**Background**

An integrator builds cells in which two robots glue inserts into open-topped cartons. Each cell needs a carton conveyor with vertical actuators that hold the carton down at the infeed. Carton range and sensor positions differ from customer to customer and are settled on site. About ten conveyors are needed a year. The maker is a special-machine builder with sawing, machining, welding, sheet-metal work and assembly. Its regional suppliers cast, mould, extrude, forge, print, grind and coat.

**Goals**

- Carry cartons 420 to 600 mm wide and up to 280 mm high, 5 kg each and five at a time (25 kg), at 40 m/min.
- Keep each carton under control for at least 2.4 m. Its position along the conveyor must be known within 2 mm while a robot pushes on it with up to 50 N.
- Set the width from the cell's controller, over the whole range within 8 s, and hold it without power.
- At the infeed, press on the carton's floor close to both side walls, adjustable up to 150 N a side, and then clear a 280 mm carton.
- Accept cartons that arrive up to 70 mm off line.
- Let sensors beside the cartons be moved on site without drilling.

**Constraints**

- The carrying surface is 925 mm above the floor, to match the neighbouring conveyors. The feeding conveyor is 350 mm wide, on the same centre line. The floor may be uneven by 25 mm either way.
- Envelope 4.2 m long, 1.4 m wide and 2.1 m high; mass at most 350 kg.
- Indoors, dry, with carton dust.
- The cell supplies 230 V, 24 V and air at 6 bar. Its cabinet holds the controls, and its fence guards the conveying surface. Drives must be guarded, and the aisle side closed below the carrying surface.
- The cell's stop circuit removes drive torque and vents the air. Nothing may then drop freely.
- A jammed carton must not break the drive.

**Design reasoning**

## What holds a carton against a robot

A 5 kg carton on a belt with friction 0.5 resists 5 × 9.81 × 0.5 = 25 N, half of the robot's push. So the carton is also gripped from both sides. All belts must advance equally, or the carton turns.

The width range decides the rest. The grips move, and whatever presses near the side walls moves with them.

## Three bottom belts, two side belts, one shaft

| Question | Chosen | Weighed | Why it loses |
|---|---|---|---|
| Carrying the carton | three narrow belts, the outer two moving with the sides | one wide belt | It must fit between the grips at 420 mm, so a 600 mm carton overhangs it by 90 mm a side, just where the hold-downs press |
| Driving five belts | one servo and a cross shaft | a servo for each belt | Five position signals to keep in step, also through an emergency stop |
| Turning the drive upright | quarter-twisted toothed belt | mitre gearbox sliding on the shaft | Adds a gearbox to each moving side, and still needs a slip clutch |
| Cross guides | supported round rails, plain liners | the same rails, open ball bushings | Lift-off reaches 4.8 kN |
| Setting the width | one servo, two linked screw pairs | a servo at each end | If one end stops, the sides skew |

The bottom belts run 3,295 mm between axes and the side belts 2,700 mm. All use 30-tooth AT10 pulleys, so each advances 300 mm a turn.

## Torque from servo to belts

A 400 W servo gives 1.27 N m × 20 × 0.92 = 23 N m at the shaft, at 150 rpm: 45 m/min.

- Bottom belts: 250 N × 0.3 × 0.048 m = 3.6 N m.
- Side belts: 6 N m each is allowed, 12 N m together.
- Hold-downs pressing on the bottom belts: 2 × 150 N × 0.3 × 0.048 m = 4.3 N m.

That leaves about 3 N m for belt weight, seals and flexing. Peak torque is limited to 62 N m. On the 21 mm left beside the 25 mm shaft's keyway, that is 16 × 62,000 / (π × 21³) = 34 MPa in torsion. The belts' bending and the keyway's notch come on top and still have to be worked out.

## Hubs that slide without carrying belt pull

Each bottom belt is tensioned to 700 N a strand, so its pulley is pulled with 1.4 kN. A pulley sliding directly on the shaft would wear under that. Each outer pulley therefore sits on a steel hub in two 35 × 55 × 10 bearings, held by the moving side. Only two bronze bushes and a bronze key touch the shaft. The middle and input pulleys run between two shaft bearings 107 mm apart.

## The quarter twist and its clutch

The 16 mm belt should twist no faster than 90 degrees in 18 widths, or 288 mm. Shaft and spindle are 339 mm apart. The pulling strand runs straight; two 60 mm rollers lead the slack one squarely into each pulley.

Two friction linings drive the belt's pulley on the hub. They slip at 930 N × 2 × 0.27 × 24 mm = 12 N m, twice the allowed load, so a jam slips before the belt's teeth fail.

## Width drive and the pinched carton

The servo is limited to 0.9 N m, and to 1.2 N m at peak. Through a 10:1 reducer and Tr20x4 screws at 30% efficiency it pushes each side with 2 kN, at peak 2.7 kN. Screws below 50% efficiency hold without a brake. Bevel gearboxes and a link shaft join the two pairs.

A carton pinched at one of the three guide stations is the frame's worst case. The side belt runs 166 mm above the rails and the blocks are 94 mm apart: 2,700 × 166 / 94 = 4.8 kN lifts the inner block. The plain liners bear 6.3 kN. The push acts 235 mm above the cross tube's axis: 2,700 × 235 = 0.63 kN m, which bends the 50 × 50 × 2.5 tube to about 120 MPa at its screw holes, with no help counted from the rail bed; it yields at 235 MPa.

The servo's peak limit is still too high. At 40% efficiency, which well-greased screws reach, the lift is 6.4 kN, and a pinch near the head sends nearly 1.2 × 10 × 0.95 = 11.4 N m through bevel gearboxes rated 10 N m. The limit has to be lowered before release.

The panels and the rail above them close the aisle side only to 725 mm, and the width screws turn just above that. Two sheet guards on the top rail therefore carry on to 925 mm along the whole frame. They stand 128 mm outside the sides' widest setting, because an arm caught between needs 120 mm.

## Infeed: guides, wheels and sensors

Sheet guides flare at 12 degrees and open 84 mm beyond each side belt's face. They hang 8 mm below the carrying surface, so they pass beside the feeding conveyor, 19 mm clear at the narrowest setting.

A guided cylinder on each side lowers an 80 mm wheel. It stands 46 mm inside the belt's face, over the outer bottom belt at every width. A 20 mm bore at 6 bar gives 188 N; a regulator sets less. One sensor ahead of the wheels and one behind time the stroke.

The side covers have long windows over the beam slots, so two of the three side sensors slide along and clamp anywhere in a window. The third, on the tail cover, moves only 15 mm, toward the outfeed, because the beam ends 10 mm past its screws.

## Ten a year: what each family is made from

No die or mould pays at this volume. Stock sections and flat blanks do most of the work.

| Pieces | Material | Process | What it asks of the shape |
|---|---|---|---|
| Frame | S235 tube, 50 square | sawn, drilled, welded, coated | vent holes; sleeves where screws cross a tube |
| Bed pads | S235 | laser cut; milled after welding | spare thickness, so all six come to one plane |
| Beams, posts | 6063-T6 slotted profile | sawn, drilled | most pieces clamp to slots |
| Belt strips | HDPE slide profile | sawn, drilled | one screw each, free to expand both ways |
| Unit plates, side brackets, supports | 6061-T6 | milled from sawn blocks | straight bores, few set-ups |
| Rail beds | 6061-T6 | laser cut, milled | a shoulder for each rail |
| Pulleys | 6061-T6 toothed bar | sawn, bored | plain teeth, loose flanges |
| Hubs, spindles, axles | C45 | turned; hub bearing seats ground | most features in one chucking |
| Return guards, aisle guards, covers, panels | DC01 | laser cut; all but the panels bent | the wall bent first stays low |
| Box guards, infeed guides, sensor brackets | S355 | laser cut, bent | open corners |

Servos, reducers, gearboxes, rails, screws, belts, bearings, keyed shafting, cylinders, wheels and sensors are bought.

## Leads to sides that move

Servo leads are clipped to the frame. Sensor leads and air hoses from each side hang in a bundle between one clip on the side and one on the frame, placed under the middle of the 150 mm travel. All end on a plate behind the panels: the servo leads at the cell's connector, the rest at a sensor box and a valve terminal. The sides carry only 24 V and air.

## Building it, and changing a belt

1. Weld the frame, machine its pads and coat it; add feet and trays.
2. Fit beds, rails, width screws and carriages, then the width and main drives.
3. Build the middle belt unit and lower it on.
4. Build each side on the bench. Push the shaft 200 mm aside, lower the side against its three supports, and push the shaft back through the hub.
5. Lock the shaft, fit the hub keys and set the clutches.
6. Add posts, guards, cylinders, leads and panels, and the aisle guards last.

To change an outer bottom belt, its return guards and the shaft caps come off, the cup of its spring cover is unscrewed and pushed back, and the shaft's three collars are slackened; the shaft slides aside and the belt passes its end. A jack screw at each tail sets the tension. For the belt on the aisle side, the aisle guards come off first; their screws are clear at the narrowest setting.

## Against the brief

| Target | Result | Verdict |
|---|---|---|
| 420–600 mm wide | belt faces 378–678 mm apart | met |
| 280 mm high | 321 mm under raised wheels | met |
| 25 kg at 40 m/min | 45 m/min; about 20 of 23 N m used before belt weight and seals | to be tested |
| 2.4 m controlled | 2.7 m | met |
| Position within 2 mm under 50 N | play at the belts is 0.11 mm from the reducer and about 0.3 mm from a hub key; grip depends on the carton; clutch slip goes unseen | to be tested |
| Width change in 8 s, held | 90 mm a side at 20 mm/s: 4.5 s; screws self-hold | met |
| 150 N a side, on the carton's floor | 188 N; wheel reaches 1 mm above the belts | met |
| 70 mm off line | 84 mm | met |
| Sensors moved without drilling | two clamp anywhere in a cover window, the third moves 15 mm | met |
| 925 mm; floor ±25 mm | 925 mm; feet give +42 and −34 mm | met |
| 4.2 × 1.4 × 2.1 m | 3.76 × 1.22 × 1.88 m | met |
| 350 kg | 316 to 336 kg estimated, 16 kg of it aisle guards | to be weighed |
| 350 mm feeding conveyor | guides pass 19 mm outside it | met |
| Carton dust | belt bearings sealed, shaft covered; rails and width screws open | to be tested |
| 230 V, 24 V, 6 bar | nothing else needed | met |
| Drives guarded, aisle closed | aisle side closed from 120 to 925 mm along the frame, open beyond it; input belt open from above; width screws and link shaft within reach round the frame's ends | missed |
| Nothing drops at a stop | wheels sink through flow controls | to be tested |
| Jam breaks nothing | side belts slip at 12 N m; bottom belts rely on the servo's limit; the width servo's must first come down | to be tested |

Three openings I don't accept, and no conveyor is to be built until all are closed; the model still has them:

- The width screws and link shaft can be reached round the frame's ends, past the aisle guards and under the sides. Sheet must close both ends too, but the sides move past its edge, so a shape that neither lets a hand in nor traps one has to be worked out; its weight comes on top of the estimate.
- The input belt can be touched from above. It needs a fixed cover, but its pulley flanges turn only 3 mm under the cartons, so a smaller pair of pulleys has to be worked out to make room.
- The aisle side is open under the head and tail, which overhang the frame, and needs sheet there. Whether the 120 mm gap at the floor may stay is to be asked of the buyer.

Besides the main shaft's strength and the width servo's limit, two more points stay open:

- A slipped clutch leaves its side belt behind, and the encoder doesn't see it. Each spindle needs a sensor that reports the slip.
- The width drive can crush a carton, so the controller must change width only when the conveyor is empty. The integrator has yet to confirm that interlock.

I accept these weak spots:

- The last 0.34 m before the outfeed has no side grip.
- The hub bushes need grease, given at the widest setting.

design.py (build123d, millimetres) builds the pieces and their assembly, and ends with product, the parts list, where each made piece names the folder of its shop programs. Its other words: bodies: what moves as one, the first standing still; joins: how the copies of a body hold; joints: a tree, each at 0 in the pose drawn; couples: gears, screws, belts and cables; springs: their two ends; cables: drawn only; order: each copy with the way it comes from, and how far; show: about six seconds of the product at work; carries: the load of its use; yearly: how many are made in a year; spec: the ratings, loads, sizes and flows of such a product; drives: what moves each axis; tools: tool points with their payload. Part 1 of 5:

FILE: design.py
"""Carton conveyor for a two-robot gluing cell.

One servo turns a cross shaft with three bottom belts; a quarter-twisted belt on each side
takes the same motion to a side belt. The two sides slide on round rails to suit the carton,
and each carries a guided air cylinder with a hold-down wheel at the infeed.
X runs across, Y from the drive end (head) to the infeed (tail), Z up.
"""

import math
from contextlib import contextmanager

from build123d import *


RIGHT, LEFT, BACK, FRONT, UP, DOWN = (1, 0, 0), (-1, 0, 0), (0, 1, 0), (0, -1, 0), (0, 0, 1), (0, 0, -1)
ORIGIN = (0, 0, 0)
BOTH = (-1, 1)
SIDES = {1: "right", -1: "left"}
HANDS = {1: " RH", 0: "", -1: " LH"}  # mirror images of which each side takes one
STANDING = (Align.CENTER, Align.CENTER, Align.MIN)
CUT = Mode.SUBTRACT

# Metric screws, by thread size
PITCH = {3: 0.5, 4: 0.7, 5: 0.8, 6: 1, 8: 1.25, 10: 1.5, 12: 1.75}
CORE = {3: 2.5, 4: 3.3, 5: 4.2, 6: 5, 8: 6.8, 10: 8.5, 12: 10.2}
CLEAR = {3: 3.4, 4: 4.5, 5: 5.5, 6: 6.6, 8: 9, 10: 11}
COUNTERBORE = {5: 10, 6: 11, 8: 15}
CAP_HEAD = {3: 5.5, 4: 7, 5: 8.5, 6: 10, 8: 13}
BUTTON_HEAD = {5: 9.5, 6: 10.5, 8: 14}
HEX_KEY = {3: 2.5, 4: 3, 5: 4, 6: 5, 8: 6}
SMALL_KEY = {5: 3, 6: 4, 8: 5, 10: 6}
CENTRE_THREAD = {5: 12.5, 8: 19}  # DIN 332 D, in a shaft's end
SPANNER = {3: 5.5, 8: 13, 12: 18}
WASHERS = {"Washer M6": (6.4, 12, 1.6), "Thick washer M6": (6.4, 17, 3), "Wide washer M8": (8.4, 24, 2), "End washer M5": (5.5, 18, 2), "End washer M8": (9, 28, 3)}
LEAD_IN = 0.5
CLINCH_D = 4.2  # hole for an M3 clinch nut
RIVET_NUT_D, RIVET_NUT_L, PRESS_NUT_D, PRESS_NUT_H = 7, 11, 6.5, 3.8  # M5 threads in tube walls and in sheet

# Frame
TUBE, TUBE_R = 50, 6
TUBE_WALL = 2.5
VENT = 4  # lets the air out of each tube in welding
SLEEVE = {6: (12, 2.5), 8: (14, 2.5)}  # screw: diameter and wall of the sleeve that keeps it from crushing a tube
SLEEVE_HOLE = {6: 12.2, 8: 14.25}
FRAME_L, FRAME_W, FRAME_H = 2800, 935, 725
LEG_X, SPAN = (FRAME_W - TUBE) / 2, FRAME_L - TUBE
BAY = SPAN / 4
STATIONS = (0, SPAN / 2, SPAN)
TOP_Z, LOW_Z = FRAME_H - TUBE / 2, 145
FOOT_Z, FOOT_PLATE_T, FOOT_STEM = 66, 12, (26, 120)
LEG_L = FRAME_H - TUBE - FOOT_Z - FOOT_PLATE_T
LEG_Z = FOOT_Z + FOOT_PLATE_T + LEG_L / 2
UPRIGHT_L, UPRIGHT_Z = TOP_Z - LOW_Z - TUBE, (TOP_Z + LOW_Z) / 2
CROSS_L, LOW_RAIL_L = FRAME_W - 2 * TUBE, SPAN / 2 - TUBE
OUTRIGGER_L, OUTRIGGER_Z = 180, 627
PANEL_W, PANEL_H, PANEL_T, PANEL_Z, PANEL_EDGE = 683, 560, 1.5, 421, 10
PANEL_U, PANEL_V = PANEL_W / 2 - PANEL_EDGE, PANEL_H / 2 - PANEL_EDGE
PANEL_SCREWS = [(u * PANEL_U, v * PANEL_V) for u in (-1, 0, 1) for v in (-1, 0, 1) if u or v]
SEAM = BAY / 2 - PANEL_U
AISLE_X, AISLE_L, AISLE_H, AISLE_LIP, AISLE_EDGE = 590, 1399, 200, 12, 12  # an arm keeps 120 between the guard and the side at its stops
AISLE_Y, AISLE_SCREWS = [SPAN / 2 + k * (AISLE_L / 2 + 1) for k in BOTH], (-600, -200, 200, 600)
GRIP_L, GRIP_W, GRIP_V = 135, 32, 182
TRAY_X, TRAY_Y, TRAY_L, TRAY_W, TRAY_H, MESH, WIRE, TRAY_RUNNER = 366, -135, 3020, 88, 62, 100, 4, 20

# Sheet
SHEET, THIN, THICK = 2, 1.5, 3

# Cross guides: SBR20 supported round rails and open blocks
PAD_T, BED_T, BED_L, BED_W = 5, 12, 844, 50
BED_Z = FRAME_H + PAD_T + BED_T
BED_BOLTS = (-335, -128, 128, 335)
PAD_X, PAD_W, PAD_STOCK = (5, 410), 32, 8  # all six pads are milled to one plane after welding
DOWEL_X, DOWEL_D, DOWEL_L, DOWEL_SLOT = 390, 6, 16, 9
BED_EDGE_X, BED_EDGE_H = (140, 400), 3  # the shoulder that a rail is laid against
RAIL_X, RAIL_L, RAIL_D, RAIL_H, RAIL_W, RAIL_FOOT = 270, 300, 20, 27, 45, 5
RAIL_HOLES = [(x, 15 * k) for x in (-130, -50, 100) for k in BOTH]  # at 150, and one more pair at the cut end
BLOCK_X, BLOCK_L, BLOCK_W, BLOCK_TOP = (297, 391), 50, 48, 23
BLOCK_HOLES = [(17.5 * i, 17.5 * k) for i in BOTH for k in BOTH]
PLATE_T = 15
CARRIAGE_Z = BED_Z + RAIL_H + BLOCK_TOP + PLATE_T
PEDESTAL_X, PEDESTAL_SCREWS, PEDESTAL_SEAT = (-24, 66), (-15, 15), 40
SUPPORT_W, SUPPORT_BASE, SUPPORT_H, SUPPORT_SEAT = 30, 28, 71, 20
SUPPORT_SCREWS = [(22, 16 * k) for k in BOTH]
# 2700 N on a side belt at one station pulls each of these M8 with 8.2 kN, about half its preload
SIDE_SUPPORT_H, SIDE_SUPPORT_TOP, SIDE_SUPPORT_SCREWS = 101, 20, [(9, 14 * k) for k in BOTH]

# Slotted profile: 8 mm slots on a 40 mm grid
GRID, SLOT_W, SLOT_LIP, SLOT_DEPTH, PROFILE_R, PROFILE_CORE = 40, 8.2, 4, 12.5, 4, 6.8
SLOT = GRID / 2
NUT_T = 6
TENON_W, TENON_H = 8, 2  # stands in a slot, and sets a support or head plate to its beam's height

# Belts and pulleys: teeth, tip radius, tooth depth, width of a gap's floor
AT10_30, AT5_40, AT5_24 = (30, 46.85, 2.35, 5.2), (40, 31.25, 1.1, 2.7), (24, 18.5, 1.1, 2.7)
BELT_W, BELT_BACK, BELT_COVER, BELT_TOOTH, PULLEY_W = 32, 2, 4, 2.5, 36
NARROW_W, NARROW_BACK, NARROW_TOOTH, NARROW_PULLEY_W = 16, 1.5, 1.2, 18
PULLEY_GAP, COLLAR_T = (GRID - PULLEY_W) / 2, 5
KEYWAY = {12: (4, 7.8), 14: (5, 9.3), 22: (6, 13.8), 25: (8, 15.8)}  # bore: width, reach from the axis (DIN 6885)
KEYSEAT, KEY_PLAY = {12: 2.5, 14: 3, 22: 3.5, 25: 4}, 0.08  # shaft: depth; play of the sliding keys
STRIP_FLOOR, STRIP_LIP = 44.3, 47.5
STRIP_WEAR = 1  # a strip's screw lies so far under the face that the belt slides on
RETURN_STRIP_L = 200

# Belt units. A unit's X runs along its beam and its Z along the pulley axes, with its plates under Z = 0.
SHAFT_Y, SHAFT_Z, TAIL_Y = -240, 872, 3055
MIDDLE_FACE, OUTER_FACE = 36, 321
BEAM_Y = (-185, 2950)
SIDE_X, SIDE_Z, SPINDLE_Y, SIDE_TAIL_Y = 392, 915, 99, 2799
SIDE_BEAM_Y = (150, 2690)
BEAM_L, SIDE_BEAM_L = BEAM_Y[1] - BEAM_Y[0], SIDE_BEAM_Y[1] - SIDE_BEAM_Y[0]
PLATE_W, PLATE_SEAT = 85, 6
HEAD_PLATE_L, HEAD_NOSE, HEAD_SCREWS = 163, 58, (68, 146)
OUTER_HEAD_L, OUTER_HEAD_SCREWS = 212, (68, 199)
SPINDLE_PLATE_X, SPINDLE_RISER, SPINDLE_SCREWS = (-74, 114), 52, (64, 102)
TAIL_PLATE_L, TAIL_SCREWS = 184, (-162, -119)
JACK_L, JACK_H, JACK_GAP, JACK_SCREW, JACK_OFF = 15, 60, 12, 35, 8
NIP_SCREWS = [(-51, 36 * k) for k in BOTH]
BRACKET_T, BRACKET_DROP, BRACKET_SEAT, BRACKET_ROOF = 20, 75, 20, 10
BRACKET_Y = (248, 1325, 2550)

# Shafts and bearings (bore, outside, width)
B6000, B6004, B6005, B6907 = (10, 26, 8), (20, 42, 12), (25, 47, 12), (35, 55, 10)
HUB_PLAY = 0.06  # in the pulleys, over the bearings' bore
TIGHT = 0.01  # an N7 seat for an outer ring, or a k5 seat for an inner one
HUB_SEAT_D, HUB_STEM_D, HUB_RAMP = B6907[0] + TIGHT, B6907[0] - 0.03, 2  # the bearings pass over the hub's stem to their ground seat
LOCK_COLLAR_D, LOCK_COLLAR_Z, LOCK_SCREW_Z = 36, (15.5, 25.5), 22  # the eccentric collar of a RALE25 insert bearing, which takes a 6005's seat
SHAFT_D, SHAFT_L = 25, 890
SHAFT_KEY_X, SHAFT_KEY_L, KEYWAY_FLOOR = -4, 75, SHAFT_D / 2 - KEYSEAT[SHAFT_D]
SPIGOT, HOUSING_FLANGE_D, HOUSING_FLANGE_T, HOUSING_WALL, LIP, END_PLAY = 3, 82, 10, 3, 3, 0.2
HOUSING_SCREWS = [(25 * i, 25 * k) for i in BOTH for k in BOTH]
FIRST_BEARING = SPIGOT - PLATE_T
SHORT_SPACER, SHAFT_SPACER = 6, 5
INPUT_PULLEY_W, INPUT_PULLEY_Z = 34, PULLEY_GAP + PULLEY_W + 2 * SHEET  # two flanges ahead of it keep its belt off the middle beam
AXLE_PILOT, AXLE_THREAD = 5, 18
CIRCLIPS = {42: (44.5, 1.85, 1.75), 55: (58, 2.15, 2)}  # bore: the groove's diameter and width, the ring's thickness (DIN 472)
AXLE_HEAD = 2 * (SHORT_SPACER + B6004[2])
SHORT_KEY, LONG_KEY = 16, 25
SET_COLLAR_D, SET_COLLAR_L, SET_SCREW_Z, SET_SCREW_L = 38, PULLEY_GAP - FIRST_BEARING, 6, 10
GREASE_THREAD, GREASE_DEPTH, GREASE_HOLE, SHAFT_ASIDE = 8, 30, 3, 200

# Spring covers on the main shaft
COVER_D, BELLOWS_D, CUP_D, CUP_NECK, CUP_FLOOR, CUP_CIRCLE = 52, 70, 96, 76, 5, 85
CUP_SCREWS = [(CUP_CIRCLE / 2 * math.cos(math.radians(a)), CUP_CIRCLE / 2 * math.sin(math.radians(a))) for a in (60, 180, 300)]
CUP_ARM_SCREWS, CUP_ARM_T, CUP_BLOCK_L, CUP_RIM, MIDDLE_CUP_RIM = [(75, SLOT), (105, SLOT)], 4, 41, 6, 16
MIDDLE_ARM_SCREWS, CUP_ARM_EDGE = [(75, SLOT), (130, SLOT), (130, -SLOT)], 13
CUP_X, MIDDLE_CUP_X = OUTER_FACE - GRID - CUP_ARM_T, MIDDLE_FACE - GRID - CUP_BLOCK_L - CUP_ARM_T
SECOND_BEARING = INPUT_PULLEY_Z + INPUT_PULLEY_W + SHEET + SHAFT_SPACER
MIDDLE_CUP_FLOOR = SECOND_BEARING + B6005[2] + END_PLAY + LIP + MIDDLE_CUP_X - MIDDLE_FACE

# Main drive: 400 W servo (60 flange, 50 pilot, 70 circle, 14 shaft), 20:1 reducer (PLPE090 face: 68 pilot, 80 circle, 22 shaft), belt 32 AT10-700
INPUT_CENTRES, INPUT_SLOPE, MAIN_RATIO = 200, 45, 20
INPUT_X = MIDDLE_FACE - INPUT_PULLEY_Z - INPUT_PULLEY_W / 2
REDUCER_Y = SHAFT_Y + INPUT_CENTRES * math.cos(math.radians(INPUT_SLOPE))
REDUCER_Z = SHAFT_Z - INPUT_CENTRES * math.sin(math.radians(INPUT_SLOPE))
REDUCER_L, REDUCER_PILOT, SERVO_TURN, SERVO_L, SERVO_FLANGE = 135, 68, 130, 148, 7
REDUCER_SCREWS = [(40 * math.sqrt(0.5) * i, 40 * math.sqrt(0.5) * k) for i in BOTH for k in BOTH]
MAIN_OUT_D, MAIN_SHOULDER, MAIN_TIP, MAIN_KEY_Z = 22, 10, 46, -30
SERVO_SCREWS = [(35 * math.sqrt(0.5) * i, 35 * math.sqrt(0.5) * k) for i in BOTH for k in BOTH]
SERVO_PLUGS, SERVO_PLUG_H = (82, 116), 52
DRIVE_BASE_T, DRIVE_PLATE_T, DRIVE_FRONT = 6, 12, -160
MAIN_PULLEY_SEAT = DRIVE_PLATE_T - INPUT_X - PULLEY_W / 2
DRIVE_SHIFT = 1.5  # the plate is set up or down so far to tension the belt
DRIVE_Z = OUTRIGGER_Z + TUBE / 2 + DRIVE_BASE_T
DRIVE_BOLTS, DRIVE_EDGE_SCREWS, DRIVE_TIES = (-77, -9), (-137, -97, -57), (-11, 11)
DRIVE_FOOT_SCREWS, DRIVE_FOOT_SEAT = [(x, y) for x in (-80, -36) for y in (-140, -55)], 6
DRIVE_GUARD_SCREWS = ((-150, 700), (-95, 787))
DRIVE_GUARD_SLOPE, DRIVE_GUARD_W, DRIVE_GUARD_TOE = 50, 60, (-163, 680)

# Twisted belts: the hub's pulley draws in the straight upper strand; the slack one bends at two rollers, TWIST_GAP off it
# No span is twisted faster than 90 degrees in 18 belt widths, and 60 is the least roller for the back of an AT5 belt.
TWIST_R = AT5_40[1] + NARROW_BACK / 2
TWIST_X, TWIST_Z = SIDE_X - TWIST_R, SHAFT_Z + TWIST_R
TWIST_RUN, TWIST_GAP, TWIST_FLANGE_D = 106, 19, 70
ROLLER_D, ROLLER_W, ROLLER_SHOULDER = 60, 22, 5
ROLLER_MID = ROLLER_SHOULDER + B6000[2]
ROLLER_BAR_W, ROLLER_BAR_T, ROLLER_BAR_END, ROLLER_BAR_SCREWS, ROLLER_SHIFT = 24, 12, 75, (44, 66), 2.5
FLANGED = NARROW_PULLEY_W / 2 + SHEET

# Sliding hubs: one bearing lies inside the bottom belt's pulley; two bronze bushes and a bronze key slide on the shaft
HUB_TOP, HUB_END, HUB_BORE, HUB_FLANGE_D, HUB_WEB, HUB_RECESS = PULLEY_GAP + PULLEY_W, -121, 26, 62, 8, 64
HUB_SCREWS = [(24 * math.cos(math.radians(a)), 24 * math.sin(math.radians(a))) for a in range(0, 360, 60)]
HUB_BUSH, HUB_BUSH_SEAT, HUB_NUT = (SHAFT_D + 0.08, 28, 12), 71, (35, 52, 8)
HUB_PITCH, HUB_THREAD = 1.5, 11.5
HUB_KEY_Z, HUB_KEY_L, HUB_KEY_R = HUB_END + HUB_BUSH_SEAT / 2, 45, (8.7, 17)
HUB_PULLEY_Z, HUB_NOSE_D = OUTER_FACE - TWIST_X, B6907[1] + 2 * HOUSING_WALL

# Slip clutch on each hub: 930 N on two linings slip at 12 N m, twice what a side belt needs and 60% of what the twisted belt's teeth bear
LINING, LINING_SINK, CLUTCH_BUSH = (40, 56, 2.5), 2, (B6907[0] + HUB_PLAY, 39, 12)
CLUTCH_SPRING, CLUTCH_SPRING_FREE, CLUTCH_SPRING_FITTED = (35.5, 60, 1.25), 2.75, 2
TAB_W, TAB_DEPTH = 6, 2
CLUTCH_HALF = NARROW_PULLEY_W / 2 - LINING_SINK + LINING[2] + THICK
KEY_SLEEVE_Z = (HUB_END + 2 + HUB_NUT[2], HUB_PULLEY_Z - CLUTCH_HALF - CLUTCH_SPRING_FITTED)
HUB_BEARINGS = (HUB_PULLEY_Z + CLUTCH_HALF + SHORT_SPACER, HUB_TOP - COLLAR_T - HUB_WEB - SHORT_SPACER - B6907[2])
HUB_HOUSING_END = HUB_BEARINGS[0] - SHORT_SPACER + 1

# Spindles: both pulleys turn as one on a fixed axle, with a bearing above and below the side belt's middle
SPINDLE_PULLEY_Z = TWIST_Z - SIDE_Z + NARROW_PULLEY_W / 2
SPINDLE_SPACER, SPINDLE_PILOT = 20, 12
SPINDLE_BEARINGS = (SPINDLE_PULLEY_Z - B6004[2] / 2, SPINDLE_PULLEY_Z + B6004[2] / 2 + SPINDLE_SPACER)
SPINDLE_FOOT, SPINDLE_HEAD = SPINDLE_BEARINGS[0] - SPINDLE_SPACER, SPINDLE_BEARINGS[1] + B6004[2]
DRIVEN_SCREWS = [(18 * i, 18 * k) for i in BOTH for k in BOTH]

# Width drive: Tr20x4 screws in BK12 supports
SCREW_OFF, SCREW_H, SCREW_D, SCREW_LEAD = 60, 25, 20, 4
WIDTH_TRAVEL = 150
SCREW_Z = BED_Z + SCREW_H
NUT_BLOCK_X, NUT_BLOCK_T, NUT_BLOCK_W, NUT_D, NUT_FLANGE = 284, 26, 64, 30, 8
NUT_BLOCK_SCREWS, NUT_BLOCK_SEAT, NUT_GROOVE = (-24, 24), 40, (NUT_BLOCK_T + 0.1, 3)  # the groove in the carriage takes the thrust
NUT_BLOCK_TOP = CARRIAGE_Z - PLATE_T + NUT_GROOVE[1] - SCREW_Z
NUT_SCREWS = [(14 * i, 14 * k) for i in BOTH for k in BOTH]
END_BEARING_X, END_BEARING_T, END_BEARING_H, END_BEARING_SEAT, SCREW_NUT_H = 343, 25, 32.5, 31, 8
END_BEARING_HOLES = [(6.5 * i, 23 * k) for i in BOTH for k in BOTH]
GEARBOX, JOURNAL_D, SCREW_SHOULDER, SCREW_KEY_X = 50, 12, 49, 14
GEARBOX_SCREWS = [(17 * i, 17 * k) for i in BOTH for k in BOTH]
COUPLING_D, COUPLING_L, COUPLING_Y, COUPLING_GAP = 40, 50, 54, 16
LINK_L = SPAN - 2 * (SCREW_OFF + COUPLING_Y) - COUPLING_GAP
WIDTH_CENTRES, WIDTH_RATIO, WIDTH_FACE, WIDTH_REDUCER_L, WIDTH_SERVO_TURN = 150, 10, -63, 80, 30
WIDTH_OUT_D, WIDTH_SHOULDER, WIDTH_TIP = 14, 5, 35  # PLE060 face: 40 pilot, 52 circle
WIDTH_PULLEY_SEAT = -WIDTH_FACE - SCREW_SHOULDER
WIDTH_BRACKET_T, WIDTH_BOLTS, WIDTH_GUARD_SCREWS = 6, (-82, -110), ((20, 8), (20, 23))

# Guards and covers
COVER_Z, COVER_IN, COVER_OUT = SIDE_Z + GRID, 344, 457
GUARD_Y, GUARD_FLOOR = (SHAFT_Y - HEAD_NOSE - SHEET, 216), 811
GUARD_SCREW_Y, LIP_SCREWS, LIP_END = 185, [(358, -282), (358, -13)], 35
CAP_D, CAP_WALL, CAP_L, CAP_CIRCLE = 42.4, 2, 148, 58
CAP_SCREWS = [(CAP_CIRCLE / 2 * math.cos(math.radians(a)), CAP_CIRCLE / 2 * math.sin(math.radians(a))) for a in (0, 120, 240)]
COVER_L, COVER_SEAM, COVER_SCREW = 1216, 1434, 588
WINDOW_L, WINDOW_W, WINDOW_PITCH = 266, 50, 284
STRAP_SCREW = COVER_L / 2 + 1 - COVER_SCREW
TAIL_COVER_SCREW_Y, TAIL_COVER_END_SCREW = 2680, (428, 2947)
COVER_SLOT, GUARD_SLOT = 36, 20
RETURN_FLOOR, RETURN_TOP = 811, 868
RETURN_LOW = 858  # the wall that is bent first has to pass the punch
MIDDLE_GUARD_L, MIDDLE_GUARD_SCREWS = 1320, (-602, 0, 602)
# Outer return guards: extent, extent of the outer wall, inner screws, outer screws, spare holes
FRONT_RETURN = ((-120, 1405), (270, 1305), (-80, 404, 888, 1370), (300, 753, 1235), (625, 1329))
REAR_RETURN = ((1407, 2940), (1407, 2535), (1440, 1852, 2333, 2815), (1440, 1990, 2500), (1473, 2178, 2879))
MONITOR_Y = 2890

# Posts, guides and hold-downs
POST_Y, POST_Z, POST_L, POST_SPACER_T = 2960, 830, 620, 12
POST_X = OUTER_FACE + PLATE_T + POST_SPACER_T + SLOT
GUIDE_Y, GUIDE_KNEE, GUIDE_TIP, GUIDE_FLARE, GUIDE_SKIRT = 2853, 3080, 3457, 12, 3316
GUIDE_FACE, GUIDE_LAP = 345, 1  # the throat lies 6 behind the side belt's face, and the flare ends 1 proud of it
GUIDE_BRACKET_Y, GUIDE_BRACKET_W, GUIDE_SCREWS, GUIDE_SLOTS = 3077, 46, (366, 426), (377, 420)
GUIDE_ROOT_SCREWS, COVER_BLOCK_TIES = [(406, 2996), (444, 2996)], (403, 417)
CYLINDER_X, CYLINDER_Y, CYLINDER_Z = 293, 2945, 1346
CYLINDER_T, CYLINDER_W, CYLINDER_L, STROKE = 36, 83, 383, 320
ROD_D, ROD_PITCH, ROD_L = 14, 58, 531
ARM_Z, ARM_SCREWS, CYLINDER_SINK = (1371, 1411), (-14, 14), 7
PORT_Z, PORT_OUT, PORT_DROP, PISTON_Z, PISTON_L = (45, 372), 6, 14, 35, 15
GROOVE, GROOVE_Y = 5, 28
REED_Z, REED_H, REED_L = (PISTON_Z + PISTON_L / 2, PISTON_Z + PISTON_L / 2 + STROKE), 4, 26  # over the piston at both ends of the stroke
REED_X = CYLINDER_T / 2 - GROOVE + REED_H / 2  # on the floor of the middle groove, the only one that the piston's magnet reaches
YOKE_T, YOKE_Z, FORK_SCREWS = 34, -8, (-33, -11, 11, 33)
WHEEL_D, WHEEL_W, WHEEL_Z, WHEEL_AXLE_D = 80, 30, -60, 12

# Sensors
SENSOR_T, SENSOR_HOLES = 10, (-12.7, 12.7)
UPSTAND_Y, UPSTAND_W, UPSTAND_H, UPSTAND_SCREW, UPSTAND_SENSOR = (562, 1612, 2662), 90, 75, 18, (28, 48)
EYE_Z, EYE_H, EYE_SLOT = 1081, 64, (58, 126)  # each eye looks past its hold-down, one ahead of it and one behind
EYE_SENSOR, EYE_RISE, EYE_TILT = 22, 10, 45

# Connection plate behind the panels: place along and up, screw spacing
HOOKUP_Y, HOOKUP_Z, HOOKUP_SCREWS = 3 * BAY, 420, (-60, 60)
SOCKET_AT, SENSOR_BOX_AT, VALVES_AT = (-110, 28, 110), (150, -35, 220), (140, 38, 110)
HOOKUP_T, HOOKUP_STAND, FOOT_T, EARTH_V = 5, 35, 8, -110

# Cable clips: from the screw to the leads, their height, and places on tubes, legs and posts
CLIP_REACH, CLIP_H, CLIP_STAND = 15, 9, 18
HEAD_CLIPS, TAIL_CLIPS, TRAY_CLIPS, LEG_CLIP_Z = (300,), (-170, 60, 300), (-268, -30, 210, 300), 450
POST_CLIPS, SIDE_CLIP_Y = (1290, 985, 850), SPAN + 62
TIE_Y, TIE_Z, TIE_H = range(650, 2900, 370), 925, 4


# ---------------------------------------------------------------- features

def at(origin, z=UP, x=None, side=1):
    """A place with its Z and X directions; side -1 gives its twin on the left."""
    flip = lambda v: Vector(side * Vector(v).X, Vector(v).Y, Vector(v).Z)
    x = x or (BACK if abs(Vector(z).X) > 0.7 else RIGHT)
    across = Vector(x) - Vector(z) * Vector(x).dot(Vector(z))
    return Plane(flip(origin), flip(across), flip(z)).location


def level(spots, z):
    return [(x, y, z) for x, y in spots]


def block(x0, x1, y0, y1, z0, z1, mode=Mode.ADD):
    with Locations(((x0 + x1) / 2, (y0 + y1) / 2, (z0 + z1) / 2)):
        Box(abs(x1 - x0), abs(y1 - y0), abs(z1 - z0), mode=mode)


def boss(d, spots, length, way=UP, mode=Mode.ADD):
    with Locations(*[at(spot, way) for spot in spots]):
        Cylinder(d / 2, length, align=STANDING, mode=mode)


def drill(d, spots, depth, way=DOWN):
    boss(d, spots, depth, way, CUT)


def tap(size, spots, depth, way=DOWN):
    """Blind tapped holes, drilled three pitches deeper than the thread."""
    drill(size, spots, depth, way)
    drill(CORE[size], spots, depth + 3 * PITCH[size], way)


def counterbore(size, spots, sink, depth, way=DOWN):
    drill(COUNTERBORE[size], spots, sink, way)
    drill(CLEAR[size], spots, depth, way)


def countersink(size, spot, way=DOWN, sink=0):
    """The seat of an ISO 10642 head, flush or sunk."""
    with Locations(at(spot, way)):
        Cone(1.12 * size + sink, size / 2, 0.62 * size + sink, align=STANDING, mode=CUT)


def seat(d, spot, depth, way=DOWN):
    """A fitted bore with its lead-in."""
    drill(d, [spot], depth, way)
    with Locations(at(spot, way)):
        Cone(d / 2 + LEAD_IN, d / 2, LEAD_IN, align=STANDING, mode=CUT)


def outline(corners, plane=Plane.XY):
    """A face through corners (u, v) or (u, v, radius)."""
    with BuildSketch(mode=Mode.PRIVATE) as sketch:
        Polygon(*[c[:2] for c in corners], align=None)
        for u, v, radius in (c for c in corners if len(c) == 3):
            fillet(sketch.vertices().sort_by_distance((u, v, 0))[0], radius)
    return plane * sketch.sketch.face()


def prism(corners, start, end, plane=Plane.XY, mode=Mode.ADD):
    extrude(outline(corners, plane.offset(start)), end - start, dir=plane.z_dir, mode=mode)


def oblong(u0, u1, v0, v1, radius):
    return [(u0, v0, radius), (u1, v0, radius), (u1, v1, radius), (u0, v1, radius)]


def slots(length, width, spots, depth, way=DOWN, along=RIGHT, mode=CUT):
    with BuildSketch(*[Plane(at(spot, way, along)) for spot in spots], mode=Mode.PRIVATE) as sketch:
        SlotOverall(length, width)
    extrude(sketch.sketch, depth, dir=way, mode=mode)


def hexagon(flats, start, end, mode=Mode.ADD):
    with BuildSketch(Plane.XY.offset(start), mode=Mode.PRIVATE) as sketch:
        RegularPolygon(flats / 2, 6, major_radius=False)
    extrude(sketch.sketch, end - start, mode=mode)


def turn(corners, mode=Mode.ADD):
    """Revolves corners (diameter, z) or (diameter, z, chamfer) about Z."""
    points, broken = [Vector(c[0] / 2, c[1]) for c in corners], []
    for k, corner in enumerate(corners):
        here, neighbours = points[k], (points[k - 1], points[(k + 1) % len(points)])
        broken += [here + (n - here).normalized() * corner[2] for n in neighbours] if len(corner) == 3 else [here]
    revolve(outline([(p.X, p.Y) for p in broken], Plane.XZ), Axis.Z, mode=mode)


def flange(a, b, out, fold, t, leg):
    """Bends a leg at right angles off the sheet's edge a-b, toward fold; the inside radius is one thickness."""
    with BuildSketch(Plane(a, out, Vector(out).cross(Vector(fold))), mode=Mode.PRIVATE) as section:
        with BuildLine():
            CenterArc((0, t), t, -90, 90)
            Polyline((t, t), (t, t + leg), (2 * t, t + leg), (2 * t, t))
            CenterArc((0, t), 2 * t, -90, 90)
            Line((0, -t), (0, 0))
        make_face()
    edge = Vector(b) - Vector(a)
    extrude(section.sketch, edge.length, dir=edge.normalized())


def left_hand(right):
    with BuildPart() as part:
        add(right.mirror(Plane.YZ))
    return part.part


# ---------------------------------------------------------------- frame

def tube(length, mitres=()):
    """Square tube along X, vented on +Y; a mitred end is longest on -Y."""
    half = TUBE / 2
    prism(oblong(-half, half, -half, half, TUBE_R), -length / 2, length / 2, Plane.YZ)
    room = half - TUBE_WALL
    prism(oblong(-room, room, -room, room, TUBE_R - TUBE_WALL), -length / 2, length / 2, Plane.YZ, CUT)
    for end in mitres:
        tip = length / 2 + half
        prism([(end * tip, -TUBE), (end * tip, TUBE), (end * (tip - 2 * TUBE), TUBE)], -TUBE, TUBE, mode=CUT)
    drill(VENT, [(0, half, 0)], TUBE_WALL, FRONT)


def panel_holes(spots):
    drill(RIVET_NUT_D, [(x, -TUBE / 2, z) for x, z in spots], TUBE_WALL, BACK)


def sleeve_holes(size, spots, way=DOWN):
    drill(SLEEVE_HOLE[size], spots, TUBE, way)


def clip_holes(along, k):
    """On top (1) or underneath (-1)."""
    drill(RIVET_NUT_D, [(x, 0, k * TUBE / 2) for x in along], TUBE_WALL, (0, 0, -k))


def bed_holes():
    sleeve_holes(6, [(x, 0, TUBE / 2) for x in BED_BOLTS])
    drill(DOWEL_D + 1, [(k * DOWEL_X, 0, TUBE / 2) for k in BOTH], TUBE_WALL)  # the reamer runs out here


def make_far_top_rail():
    with BuildPart() as part:
        tube(FRAME_L, BOTH)
    return part.part


def make_near_top_rail():
    with BuildPart() as part:
        tube(FRAME_L, BOTH)
        panel_holes([((k - 1.5) * BAY + u * PANEL_U, PANEL_Z + PANEL_V - TOP_Z) for k in range(4) for u in (-1, 0, 1)])
        clip_holes([y + v - SPAN / 2 for y in AISLE_Y for v in AISLE_SCREWS], 1)  # for the aisle guards
    return part.part


def make_head_end_tube():
    with BuildPart() as part:
        tube(FRAME_W, BOTH)
        bed_holes()
        sleeve_holes(8, [(DRIVE_PLATE_T / 2, -TUBE / 2, z) for z in DRIVE_TIES], BACK)
        clip_holes(HEAD_CLIPS, -1)
    return part.part


def make_tail_end_tube():
    with BuildPart() as part:
        tube(FRAME_W, BOTH)
        bed_holes()
        sleeve_holes(8, [(-x, -TUBE / 2, 0) for x in WIDTH_BOLTS], BACK)
        clip_holes([-x for x in TAIL_CLIPS], -1)
    return part.part


def make_middle_cross_tube():
    with BuildPart() as part:
        tube(CROSS_L)
        bed_holes()
    return part.part


def make_cross_tube():
    with BuildPart() as part:
        tube(CROSS_L)
    return part.part


def make_tray_cross_tube():
    with BuildPart() as part:
        tube(CROSS_L)
        clip_holes((-TRAY_X, TRAY_X), 1)
    return part.part


def make_clip_cross_tube():
    with BuildPart() as part:
        tube(CROSS_L)
        clip_holes((-TRAY_X, TRAY_X, *TRAY_CLIPS), 1)
    return part.part


def leg(seams):
    with BuildPart() as part:
        tube(LEG_L)
        if seams:
            panel_holes([(PANEL_Z - v - LEG_Z, k * SEAM) for v in (0, PANEL_V) for k in seams])
        if len(seams) == 1:
            drill(RIVET_NUT_D, [(LEG_CLIP_Z - LEG_Z, TUBE / 2, 0)], TUBE_WALL, FRONT)
    return part.part


def make_far_leg():
    return leg(())


def make_head_leg():
    return leg((-1,))


def make_middle_leg():
    return leg(BOTH)


def make_tail_leg():
    return leg((1,))


def make_far_upright():
    with BuildPart() as part:
        tube(UPRIGHT_L)
    return part.part


def make_near_upright():
    with BuildPart() as part:
        tube(UPRIGHT_L)
        panel_holes([(PANEL_Z - UPRIGHT_Z, k * SEAM) for k in BOTH])
        drill(RIVET_NUT_D, [(HOOKUP_Z + z - UPRIGHT_Z, TUBE / 2, 0) for z in (*HOOKUP_SCREWS, EARTH_V)], TUBE_WALL, FRONT)
    return part.part


def make_far_low_rail():
    with BuildPart() as part:
        tube(LOW_RAIL_L)
    return part.part


def make_near_low_rail():
    with BuildPart() as part:
        tube(LOW_RAIL_L)
        panel_holes([(k * x, PANEL_Z - PANEL_V - LOW_Z) for k in BOTH for x in (SEAM, BAY / 2)])
    return part.part


def make_outrigger_tube():
    with BuildPart() as part:
        tube(FRAME_W, BOTH)
        sleeve_holes(8, [(x, 0, TUBE / 2) for x in DRIVE_BOLTS])
    return part.part


def make_outrigger_stub():
    with BuildPart() as part:
        tube(OUTRIGGER_L, (-1,))
    return part.part


def round_tube(d, wall, length):
    with BuildPart() as part:
        with BuildSketch():
            Circle(d / 2)
            Circle(d / 2 - wall, mode=CUT)
        extrude(amount=length)
    return part.part


def make_crush_sleeve_m6():
    return round_tube(*SLEEVE[6], TUBE)


def make_crush_sleeve_m8():
    return round_tube(*SLEEVE[8], TUBE)


def make_foot_plate():
    with BuildPart() as part:
        with BuildSketch():
            RectangleRounded(TUBE, TUBE, TUBE_R)
        extrude(amount=FOOT_PLATE_T)
        drill(12, [ORIGIN], FOOT_PLATE_T, UP)
    return part.part


def make_bed_pad():
    with BuildPart() as part:
        prism(oblong(*PAD_X, -PAD_W / 2, PAD_W / 2, 3), 0, PAD_T)
        drill(CLEAR[8], [(x, 0, 0) for x in BED_BOLTS if x > 0], PAD_T, UP)
        seat(DOWEL_D, (DOWEL_X, 0, PAD_T), PAD_T)
    return part.part


def make_panel():
    with BuildPart() as part:
        with BuildSketch():
            RectangleRounded(PANEL_W, PANEL_H, 3)
            with Locations((0, GRIP_V)):
                SlotOverall(GRIP_L, GRIP_W, mode=CUT)
        extrude(amount=PANEL_T)
        drill(CLEAR[6], level(PANEL_SCREWS, 0), PANEL_T, UP)
    return part.part


def make_aisle_guard():
    """Built about its screws on the near top rail; it rises to the carrying surface, and its top edge is bent out to stiffen it."""
    t, half, wall, top = SHEET, AISLE_L / 2, AISLE_X - LEG_X, AISLE_H - 2 * SHEET
    with BuildPart() as part:
        block(-AISLE_EDGE, wall - t, -half, half, 0, t)
        flange((wall - t, -half, t), (wall - t, half, t), RIGHT, UP, t, top - 2 * t)
        flange((wall + t, -half, top), (wall + t, half, top), UP, RIGHT, t, AISLE_LIP)
        drill(CLEAR[5], [(0, v, 0) for v in AISLE_SCREWS], t, UP)
    return part.part


def make_tray_clamp():
    with BuildPart() as part:
        with BuildSketch():
            RectangleRounded(2 * TRAY_RUNNER + 16, 24, 4)
        extrude(amount=THICK)
        drill(CLEAR[5], [ORIGIN], THICK, UP)
    return part.part


def foot_screws(item):
    u, v, spacing = item
    return [(u + k * spacing / 2, v) for k in BOTH]


def make_connection_plate():
    with BuildPart() as part:
        prism(oblong(-180, 275, -85, 85, 5), 0, HOOKUP_T)
        drill(CLEAR[5], [(0, v, 0) for v in HOOKUP_SCREWS], HOOKUP_T, UP)
        drill(5, [(u, v, 0) for item in (SOCKET_AT, SENSOR_BOX_AT, VALVES_AT) for u, v in foot_screws(item)], HOOKUP_T, UP)
    return part.part


def make_plate_spacer():
    with BuildPart() as part:
        boss(30, [ORIGIN], HOOKUP_STAND)
        drill(CLEAR[5], [ORIGIN], HOOKUP_STAND, UP)
    return part.part


# ---------------------------------------------------------------- cross guides and width drive

def bed():
    """Stands on two dowels, one in a hole and one in a slot."""
    prism(oblong(-BED_L / 2, BED_L / 2, -BED_W / 2, BED_W / 2, 4), -BED_T, 0)
    for k in BOTH:
        block(k * BED_EDGE_X[0], k * BED_EDGE_X[1], RAIL_W / 2, BED_W / 2, 0, BED_EDGE_H)
    drill(6, [(x, 0, 0) for x in BED_BOLTS + PEDESTAL_SCREWS], BED_T)
    drill(5, [(k * (RAIL_X + x), y, 0) for k in BOTH for x, y in RAIL_HOLES], BED_T)
    drill(DOWEL_D, [(DOWEL_X, 0, 0)], BED_T)
    slots(DOWEL_SLOT, DOWEL_D, [(-DOWEL_X, 0, 0)], BED_T)


def make_middle_bed():
    with BuildPart() as part:
        bed()
    return part.part


def make_end_bed():
    with BuildPart() as part:
        bed()
        root, tip = -BED_W / 2, -SCREW_OFF - 34
        for x, half in ((-END_BEARING_X, 16), (0, 26), (END_BEARING_X, 16)):
            prism([(x - half, root), (x - half, tip, 5), (x + half, tip, 5), (x + half, root)], -BED_T, 0)
        fillet([e for e in part.edges().filter_by(Axis.Z) if abs(e.center().Y - root) < 0.01 and abs(e.center().X) < BLOCK_X[1]], 6)
        drill(6, [(k * END_BEARING_X + x, y - SCREW_OFF, 0) for k in BOTH for x, y in END_BEARING_HOLES], BED_T)
        drill(CLEAR[5], [(x, y - SCREW_OFF, 0) for x, y in GEARBOX_SCREWS], BED_T)
    return part.part


def make_pedestal():
    height = CARRIAGE_Z - BED_Z
    with BuildPart() as part:
        block(*PEDESTAL_X, -BLOCK_W / 2, BLOCK_W / 2, 0, height)
        counterbore(6, [(x, 0, height) for x in PEDESTAL_SCREWS], height - PEDESTAL_SEAT, height)
        tap(6, [(MIDDLE_FACE + x, y, height) for x, y in SUPPORT_SCREWS], 13)
        seat(16, (0, -BLOCK_W / 2, SCREW_H), BLOCK_W, BACK)  # for the link shaft's bush
    return part.part


def carriage_plate(wing=0):
    """At the end stations a wing reaches over the width screw, and the nut block stands in a groove under it."""
    inner, outer, half = BLOCK_X[0] - BLOCK_L / 2 - OUTER_FACE, BLOCK_X[1] + BLOCK_L / 2 - OUTER_FACE, BLOCK_W / 2
    nut, tip = NUT_BLOCK_X + NUT_BLOCK_T / 2 - OUTER_FACE, SCREW_OFF + NUT_BLOCK_W / 2
    with BuildPart() as part:
        if wing:
            edge = nut + NUT_BLOCK_T / 2 + 7
            prism([(x, wing * y, *r) for x, y, *r in [(inner, -half), (outer, -half), (outer, half), (edge, half, 6.5), (edge, tip), (inner, tip)][::wing]], -PLATE_T, 0)
            slots(NUT_BLOCK_W + NUT_GROOVE[0] + 2, NUT_GROOVE[0], [(nut, wing * (SCREW_OFF + 1), -PLATE_T)], NUT_GROOVE[1], UP, BACK)
            drill(6, [(nut, wing * SCREW_OFF + y, 0) for y in NUT_BLOCK_SCREWS], PLATE_T)
        else:
            block(inner, outer, -half, half, -PLATE_T, 0)
        counterbore(6, [(mid + x - OUTER_FACE, y, 0) for mid in BLOCK_X for x, y in BLOCK_HOLES], PLATE_T - PLATE_SEAT, PLATE_T)
        drill(CLEAR[8], level(SIDE_SUPPORT_SCREWS, 0), PLATE_T)
    return part.part


def make_carriage_plate():
    return carriage_plate()


def make_carriage_plate_rh():
    return carriage_plate(1)


def make_carriage_plate_lh():
    return carriage_plate(-1)


def make_side_support():
    """Carries a sliding side by both slots of its beam; it is screwed from below near the edge that a carton lifts."""
    axis, half = SHAFT_Z - CARRIAGE_Z, BLOCK_W / 2
    with BuildPart() as part:
        prism([(0, 0), (SUPPORT_W, 0), (SUPPORT_W, SUPPORT_BASE), (SIDE_SUPPORT_TOP, SIDE_SUPPORT_H), (0, SIDE_SUPPORT_H)], -half, half, Plane.XZ)
        block(-TENON_H, 0, -half, half, axis + SLOT - TENON_W / 2, axis + SLOT + TENON_W / 2)
        counterbore(8, [(SUPPORT_W, 0, axis + k * SLOT) for k in BOTH], SUPPORT_W - PLATE_T, SUPPORT_W + TENON_H, LEFT)
        tap(8, level(SIDE_SUPPORT_SCREWS, 0), 18, UP)
        drill(CLEAR[8], [(JACK_OFF, -half, axis)], BLOCK_W, BACK)  # for the jack screw's key
    return part.part


def make_beam_support():
    screw = SHAFT_Z - SLOT - CARRIAGE_Z
    with BuildPart() as part:
        block(0, SUPPORT_W, -BLOCK_W / 2, BLOCK_W / 2, 0, SUPPORT_BASE)
        half = [(BLOCK_W / 2, 0), (BLOCK_W / 2, SUPPORT_BASE), (SUPPORT_W / 2, SUPPORT_BASE, 6.5), (SUPPORT_W / 2, SUPPORT_H)]
        prism(half + [(-y, *rest) for y, *rest in half[::-1]], 0, PLATE_T, Plane.YZ)
        block(-TENON_H, 0, -SUPPORT_W / 2, SUPPORT_W / 2, screw - TENON_W / 2, screw + TENON_W / 2)
        slots(2 * (SUPPORT_H - screw) + CLEAR[8], CLEAR[8], [(-TENON_H, 0, SUPPORT_H)], TENON_H + PLATE_T, RIGHT, UP)
        counterbore(6, level(SUPPORT_SCREWS, SUPPORT_BASE), SUPPORT_BASE - SUPPORT_SEAT, SUPPORT_BASE)
    return part.part


def make_nut_block():
    """Z along the screw, Y up; alike from both faces."""
    half, low = NUT_BLOCK_W / 2, -22
    with BuildPart() as part:
        prism([(-half, low, 2), (half, low, 2), (half, NUT_BLOCK_TOP), (-half, NUT_BLOCK_TOP)], -NUT_BLOCK_T / 2, NUT_BLOCK_T / 2)
        drill(NUT_D + 0.5, [(0, 0, NUT_BLOCK_T / 2)], NUT_BLOCK_T)
        drill(5, level(NUT_SCREWS, NUT_BLOCK_T / 2), NUT_BLOCK_T)
        counterbore(6, [(x, low, 0) for x in NUT_BLOCK_SCREWS], NUT_BLOCK_TOP - NUT_BLOCK_SEAT - low, NUT_BLOCK_TOP - low, BACK)
    return part.part


def make_link_shaft():
    with BuildPart() as part:
        turn([(0, -LINK_L / 2), (JOURNAL_D, -LINK_L / 2, LEAD_IN), (JOURNAL_D, LINK_L / 2, LEAD_IN), (0, LINK_L / 2)])
    return part.part


def width_reducer_screws():
    return [(26 * math.sqrt(0.5) * i, 26 * math.sqrt(0.5) * k) for i in BOTH for k in BOTH]


def make_width_drive_bracket():
    t, axis = WIDTH_BRACKET_T, WIDTH_CENTRES - SCREW_OFF - TUBE / 2
    low, high = TOP_Z - SCREW_Z - 18, 32
    with BuildPart() as part:
        prism([(2 * t, low), (40, low, 5), (axis + 34, -high, 5), (axis + 34, high, 5), (2 * t, high)], 0, t, Plane.YZ)
        flange((0, 2 * t, low), (0, 2 * t, low + 40), FRONT, LEFT, t, 64)
        slots(42, 40.4, [(0, axis, 0)], t, RIGHT, BACK)
        drill(CLEAR[6], [(0, axis + u, v) for u, v in width_reducer_screws()], t, RIGHT)  # wide, to tension the belt
        drill(CLEAR[8], [(x - WIDTH_FACE, 0, TOP_Z - SCREW_Z) for x in WIDTH_BOLTS], t, BACK)
        drill(5, [(0, y, z) for y, z in WIDTH_GUARD_SCREWS], t, RIGHT)
    return part.part


def make_width_belt_guard():
    """A hood, built about the foot of the width drive's bracket; it narrows where it passes the pedestal, and its flag is the width sensor's target."""
    t, top, front, back, narrow, wide = THIN, 44, -115, 101, 38, 44
    with BuildPart() as part:
        prism([(t, front), (narrow, front), (narrow, 3), (wide, 3), (wide, back), (t, back)], top, top + t)
        flange((t, 13, top), (t, 29, top), LEFT, DOWN, t, top - 2)
        flange((t, front + 1, top), (t, 10, top), LEFT, DOWN, t, 54)
        slots(2 * top + SCREW_D + 4, SCREW_D + 4, [(0, -SCREW_OFF - TUBE / 2, -top)], t, LEFT, UP)
        flange((wide, 3, top), (wide, back - 1, top), RIGHT, DOWN, t, top + 26)
        block(wide + t, wide + 2 * t, back - 1, MONITOR_Y + 15 - SPAN - TUBE / 2, 20, top - 2 * t)
        for y, out, side, drop in ((front, FRONT, narrow, 20), (back, BACK, wide - 1, 26)):
            flange((t, y, top), (side, y, top), out, DOWN, t, top + drop)
        drill(CLEAR[5], [(0, y, z) for y, z in WIDTH_GUARD_SCREWS], t, LEFT)
    return part.part


# ---------------------------------------------------------------- beams and their plates

def profile(cells, length):
    """Slotted profile along Z, one or two cells wide in X."""
    half, mids = cells * SLOT, [(k - (cells - 1) / 2) * GRID for k in range(cells)]
    flank = [(1, SLOT_W / 2), (-SLOT_LIP, SLOT_W / 2), (-SLOT_LIP, 10), (-7.5, 10), (-SLOT_DEPTH, 5)]
    mouths = [Location((k * half, 0, 0), 90 - 90 * k) for k in BOTH] + [Location((x, k * SLOT, 0), 90 * k) for x in mids for k in BOTH]
    with BuildSketch(mode=Mode.PRIVATE) as section:
        RectangleRounded(2 * half, GRID, PROFILE_R)
        with Locations(*mouths):
            Polygon(*flank, *[(u, -v) for u, v in flank[::-1]], align=None, mode=CUT)
        with Locations(*[(x, 0) for x in mids]):
            Circle(PROFILE_CORE / 2, mode=CUT)
        with GridLocations(2 * half - 10, GRID - 10, 2, 2):
            RectangleRounded(5.5, 5.5, 1.5, mode=CUT)
        if cells == 2:
            void = [(12.5, -5), (12.5, 5), (7.5, 10), (7.5, 17)]
            Polygon(*void, (-7.5, 17), (-7.5, 10), *[(-u, -v) for u, v in void], (7.5, -17), (7.5, -10), align=None, mode=CUT)
    extrude(section.sketch, length)


def strip_screw(length):
    return length / 2 + SLOT


def beam(length, return_length):
    with BuildPart() as part:
        profile(2, length)
        for k, z in ((1, strip_screw(length)), (-1, length - strip_screw(return_length))):
            drill(5, [(k * (GRID - SLOT_DEPTH), 0, z)], 2 * (SLOT - SLOT_DEPTH), (-k, 0, 0))
    return part.part


def make_bottom_beam():
    return beam(BEAM_L, RETURN_STRIP_L)


def make_side_beam():
    return beam(SIDE_BEAM_L, SIDE_BEAM_L)


def strip(length):
    """Grooved belt guide: its T foot slides in the beam's slot, and one screw lets it grow both ways."""
    groove, neck = BELT_W / 2 + 0.5, SLOT_W / 2 - 0.2
    under = GRID - SLOT_LIP - 0.2
    half = [(STRIP_FLOOR, groove), (STRIP_LIP, groove), (STRIP_LIP, SLOT - 0.5), (GRID, SLOT - 0.5), (GRID, neck), (under, neck), (under, 7), (under - 3, 7)]
    with BuildPart() as part:
        prism(half + [(x, -y) for x, y in half[::-1]], 0, length)
        drill(CLEAR[5], [(STRIP_FLOOR, 0, strip_screw(length))], SLOT, LEFT)
        countersink(5, (STRIP_FLOOR, 0, strip_screw(length)), LEFT, STRIP_WEAR)
    return part.part


def make_bottom_strip():
    return strip(BEAM_L)


def make_side_strip():
    return strip(SIDE_BEAM_L)


def make_return_strip():  # leads a bottom belt onto its tail pulley
    return strip(RETURN_STRIP_L)


def slot_spots(along, z):
    return [(x, k * SLOT, z) for x in along for k in BOTH]


def unit_plate(x0, x1, screws, nose=False):
    """A plate on a beam's side; with nose it ends round about its pulley."""
    with BuildSketch(mode=Mode.PRIVATE) as sketch:
        with Locations(((x0 + x1) / 2, 0)):
            Rectangle(x1 - x0, PLATE_W)
        if nose:
            Circle(PLATE_W / 2)
    extrude(sketch.sketch, -PLATE_T)
    counterbore(8, slot_spots(screws, -PLATE_T), PLATE_T - PLATE_SEAT, PLATE_T, UP)


def head_plate(x0, x1, screws):
    unit_plate(x0, x1, screws, nose=not x0)
    block(screws[0] + 10, screws[1] - 10, SLOT - TENON_W / 2, SLOT + TENON_W / 2, 0, TENON_H)
    drill(5, level(HOUSING_SCREWS, 0), PLATE_T)


def make_middle_head_plate():
    with BuildPart() as part:
        head_plate(0, HEAD_PLATE_L, HEAD_SCREWS)
        seat(B6005[1] + 2 * HOUSING_WALL, (0, 0, -PLATE_T), SPIGOT, UP)
        drill(B6005[1] - 2 * LIP, [ORIGIN], PLATE_T)
        drill(CLEAR[6], [(0, -PLATE_W / 2, FIRST_BEARING + SET_SCREW_Z)], PLATE_W / 2, BACK)  # the way to the set screw
    return part.part


def make_outer_head_plate():
    foot = roller_foot(0)
    with BuildPart() as part:
        head_plate(-HEAD_NOSE, OUTER_HEAD_L, OUTER_HEAD_SCREWS)
        seat(HUB_NOSE_D, (0, 0, -PLATE_T), PLATE_T, UP)
        drill(6, [(foot.Y - SHAFT_Y + x, k * (foot.Z - SHAFT_Z), 0) for x in ROLLER_BAR_SCREWS for k in BOTH], PLATE_T)
        tap(5, [(-HEAD_NOSE, 0, -PLATE_T / 2)], 12, RIGHT)
    return part.part


def make_spindle_plate():
    (front, back), foot, under = SPINDLE_PLATE_X, roller_foot(1), spindle_underside()
    with BuildPart() as part:
        block(front, back, -PLATE_W / 2, PLATE_W / 2, under, SPINDLE_FOOT)
        block(SPINDLE_RISER, back, -PLATE_W / 2, PLATE_W / 2, under, 0)
        counterbore(8, slot_spots(SPINDLE_SCREWS, under), -BRACKET_SEAT - under, -under, UP)
        seat(B6004[0], (0, 0, SPINDLE_FOOT), SPINDLE_PILOT + 0.5)
        drill(CLEAR[10], [(0, 0, under)], -under, UP)
        countersink(10, (0, 0, under), UP)
        tap(6, [(foot.Y - SPINDLE_Y + x, k * (foot.X - SIDE_X), under) for x in ROLLER_BAR_SCREWS for k in BOTH], 14, UP)
    return part.part


def make_tail_plate():
    with BuildPart() as part:
        unit_plate(-TAIL_PLATE_L, 0, TAIL_SCREWS, nose=True)
        seat(B6004[0], ORIGIN, AXLE_PILOT + 0.5)
        drill(CLEAR[10], [ORIGIN], PLATE_T)
        countersink(10, (0, 0, -PLATE_T), UP)
        drill(8, slot_spots([POST_Y - TAIL_Y], 0), PLATE_T)
        drill(6, slot_spots([GUIDE_BRACKET_Y - TAIL_Y], 0), PLATE_T)
        drill(5, level(NIP_SCREWS, 0), PLATE_T)
    return part.part


def make_jack_block():
    with BuildPart() as part:
        block(-JACK_L / 2, JACK_L / 2, -JACK_H / 2, JACK_H / 2, -PLATE_T, 0)
        drill(CLEAR[8], slot_spots([0], 0), PLATE_T)
        drill(8, [(-JACK_L / 2, 0, -JACK_OFF)], JACK_L, RIGHT)
    return part.part


def make_nip_guard():
    with BuildPart() as part:
        block(BEAM_Y[1] - TAIL_Y + 12, -36, -PLATE_W / 2, PLATE_W / 2, 0, GRID)
        drill(100, [ORIGIN], GRID, UP)
        drill(CLEAR[5], level(NIP_SCREWS, 0), GRID, UP)
    return part.part

def beam_bracket(width, roof_slots):
    """Joins a bottom beam's side to the underside of a side beam."""
    with BuildPart() as part:
        block(0, width, -BRACKET_T / 2, BRACKET_T / 2, -BRACKET_DROP, 0)
        counterbore(8, [(width, 0, SHAFT_Z + k * SLOT - SIDE_Z) for k in BOTH], width - BRACKET_SEAT, width, LEFT)
        counterbore(8, [(SIDE_X + k * SLOT - OUTER_FACE, 0, -BRACKET_DROP) for k in roof_slots], BRACKET_DROP - BRACKET_ROOF, BRACKET_DROP, UP)
        if roof_slots == BOTH:
            drill(CLEAR[8], [(SIDE_X - OUTER_FACE, -BRACKET_T / 2, -JACK_OFF)], BRACKET_T, BACK)  # for the jack screw's key
    return part.part


def make_side_bracket():
    return beam_bracket(109, BOTH)


def make_narrow_side_bracket():
    return beam_bracket(62, (-1,))


# ---------------------------------------------------------------- pulleys, shafts and housings

def toothed(size, width):
    """A length of toothed pulley bar; the flanks of a gap open by 50 degrees."""
    teeth, tip, depth, floor = size
    mouth = floor / 2 + (depth + 1) * math.tan(math.radians(25))
    with BuildSketch(mode=Mode.PRIVATE) as section:
        Circle(tip)
        with PolarLocations(tip - depth, teeth):
            Polygon((0, -floor / 2), (depth + 1, -mouth), (depth + 1, mouth), (0, floor / 2), align=None, mode=CUT)
    extrude(section.sketch, width)


def keyed_pulley(size, width, bore, recess=0):
    key, reach = KEYWAY[bore]
    with BuildPart() as part:
        toothed(size, width)
        seat(bore, ORIGIN, width, UP)
        seat(bore, (0, 0, width - COLLAR_T * bool(recess)), 1)
        if recess:
            drill(recess, [(0, 0, width)], COLLAR_T)
        block(0, reach, -key / 2, key / 2, 0, width, CUT)
    return part.part


def make_shaft_pulley():
    return keyed_pulley(AT10_30, PULLEY_W, SHAFT_D)


def make_input_pulley():
    return keyed_pulley(AT10_30, INPUT_PULLEY_W, SHAFT_D)


def make_hub_pulley():
    """A bell that reaches over the housing's nose; its web is screwed to the hub's flange."""
    web = PULLEY_W - COLLAR_T
    with BuildPart() as part:
        toothed(AT10_30, PULLEY_W)
        seat(HUB_RECESS, ORIGIN, web - HUB_WEB, UP)
        seat(HUB_RECESS, (0, 0, PULLEY_W), COLLAR_T)
        seat(B6907[0] + HUB_PLAY, (0, 0, web), HUB_WEB)
        drill(5, level(HUB_SCREWS, web), HUB_WEB)
    return part.part


def make_spindle_pulley():
    width = PULLEY_GAP + PULLEY_W - SPINDLE_PULLEY_Z
    with BuildPart() as part:
        toothed(AT10_30, width)
        seat(B6004[1] - TIGHT, ORIGIN, SPINDLE_HEAD - SPINDLE_PULLEY_Z, UP)
        drill(B6004[1] - 2 * LIP, [ORIGIN], width, UP)
        tap(4, level(DRIVEN_SCREWS, 0), 12, UP)
    return part.part


def make_reducer_pulley():
    return keyed_pulley(AT10_30, PULLEY_W, MAIN_OUT_D, 32)


def make_width_motor_pulley():
    return keyed_pulley(AT5_24, NARROW_PULLEY_W, WIDTH_OUT_D)


def make_twist_driver_pulley():
    """Has no key: it stands on a bush, and is driven by a lining in each face."""
    with BuildPart() as part:
        toothed(AT5_40, NARROW_PULLEY_W)
        drill(LINING[1] + 0.5, [ORIGIN], LINING_SINK, UP)
        drill(LINING[1] + 0.5, [(0, 0, NARROW_PULLEY_W)], LINING_SINK)
        seat(CLUTCH_BUSH[1] - TIGHT, (0, 0, NARROW_PULLEY_W - LINING_SINK), NARROW_PULLEY_W)
    return part.part


def make_twist_driven_pulley():
    """Centred by the spindle's lower bearing, which stands half in it."""
    with BuildPart() as part:
        toothed(AT5_40, NARROW_PULLEY_W)
        seat(B6004[1], (0, 0, NARROW_PULLEY_W), B6004[2] / 2 + END_PLAY)
        drill(B6004[1] - 2 * LIP, [ORIGIN], NARROW_PULLEY_W, UP)
        drill(CLEAR[4], level(DRIVEN_SCREWS, 0), NARROW_PULLEY_W, UP)
    return part.part


def make_width_pulley():
    return keyed_pulley(AT5_24, NARROW_PULLEY_W, JOURNAL_D)


def make_tail_pulley():
    groove_d, groove_w, _ = CIRCLIPS[B6004[1]]
    with BuildPart() as part:
        toothed(AT10_30, PULLEY_W)
        seat(B6004[1] - TIGHT, ORIGIN, AXLE_HEAD - PULLEY_GAP, UP)
        drill(B6004[1] - 2 * LIP, [ORIGIN], PULLEY_W, UP)
        drill(groove_d, [(0, 0, SHORT_SPACER - PULLEY_GAP)], groove_w)
    return part.part


def pulley_flange(d, bore, keyed=False):
    with BuildPart() as part:
        with BuildSketch():
            Circle(d / 2)
            Circle(bore / 2 + 0.15, mode=CUT)
        extrude(amount=SHEET)
        if keyed:
            key, reach = KEYWAY[bore]
            block(0, reach + 0.2, -key / 2 - 0.2, key / 2 + 0.2, 0, SHEET, CUT)
    return part.part


def make_input_pulley_flange():
    return pulley_flange(100, SHAFT_D, keyed=True)
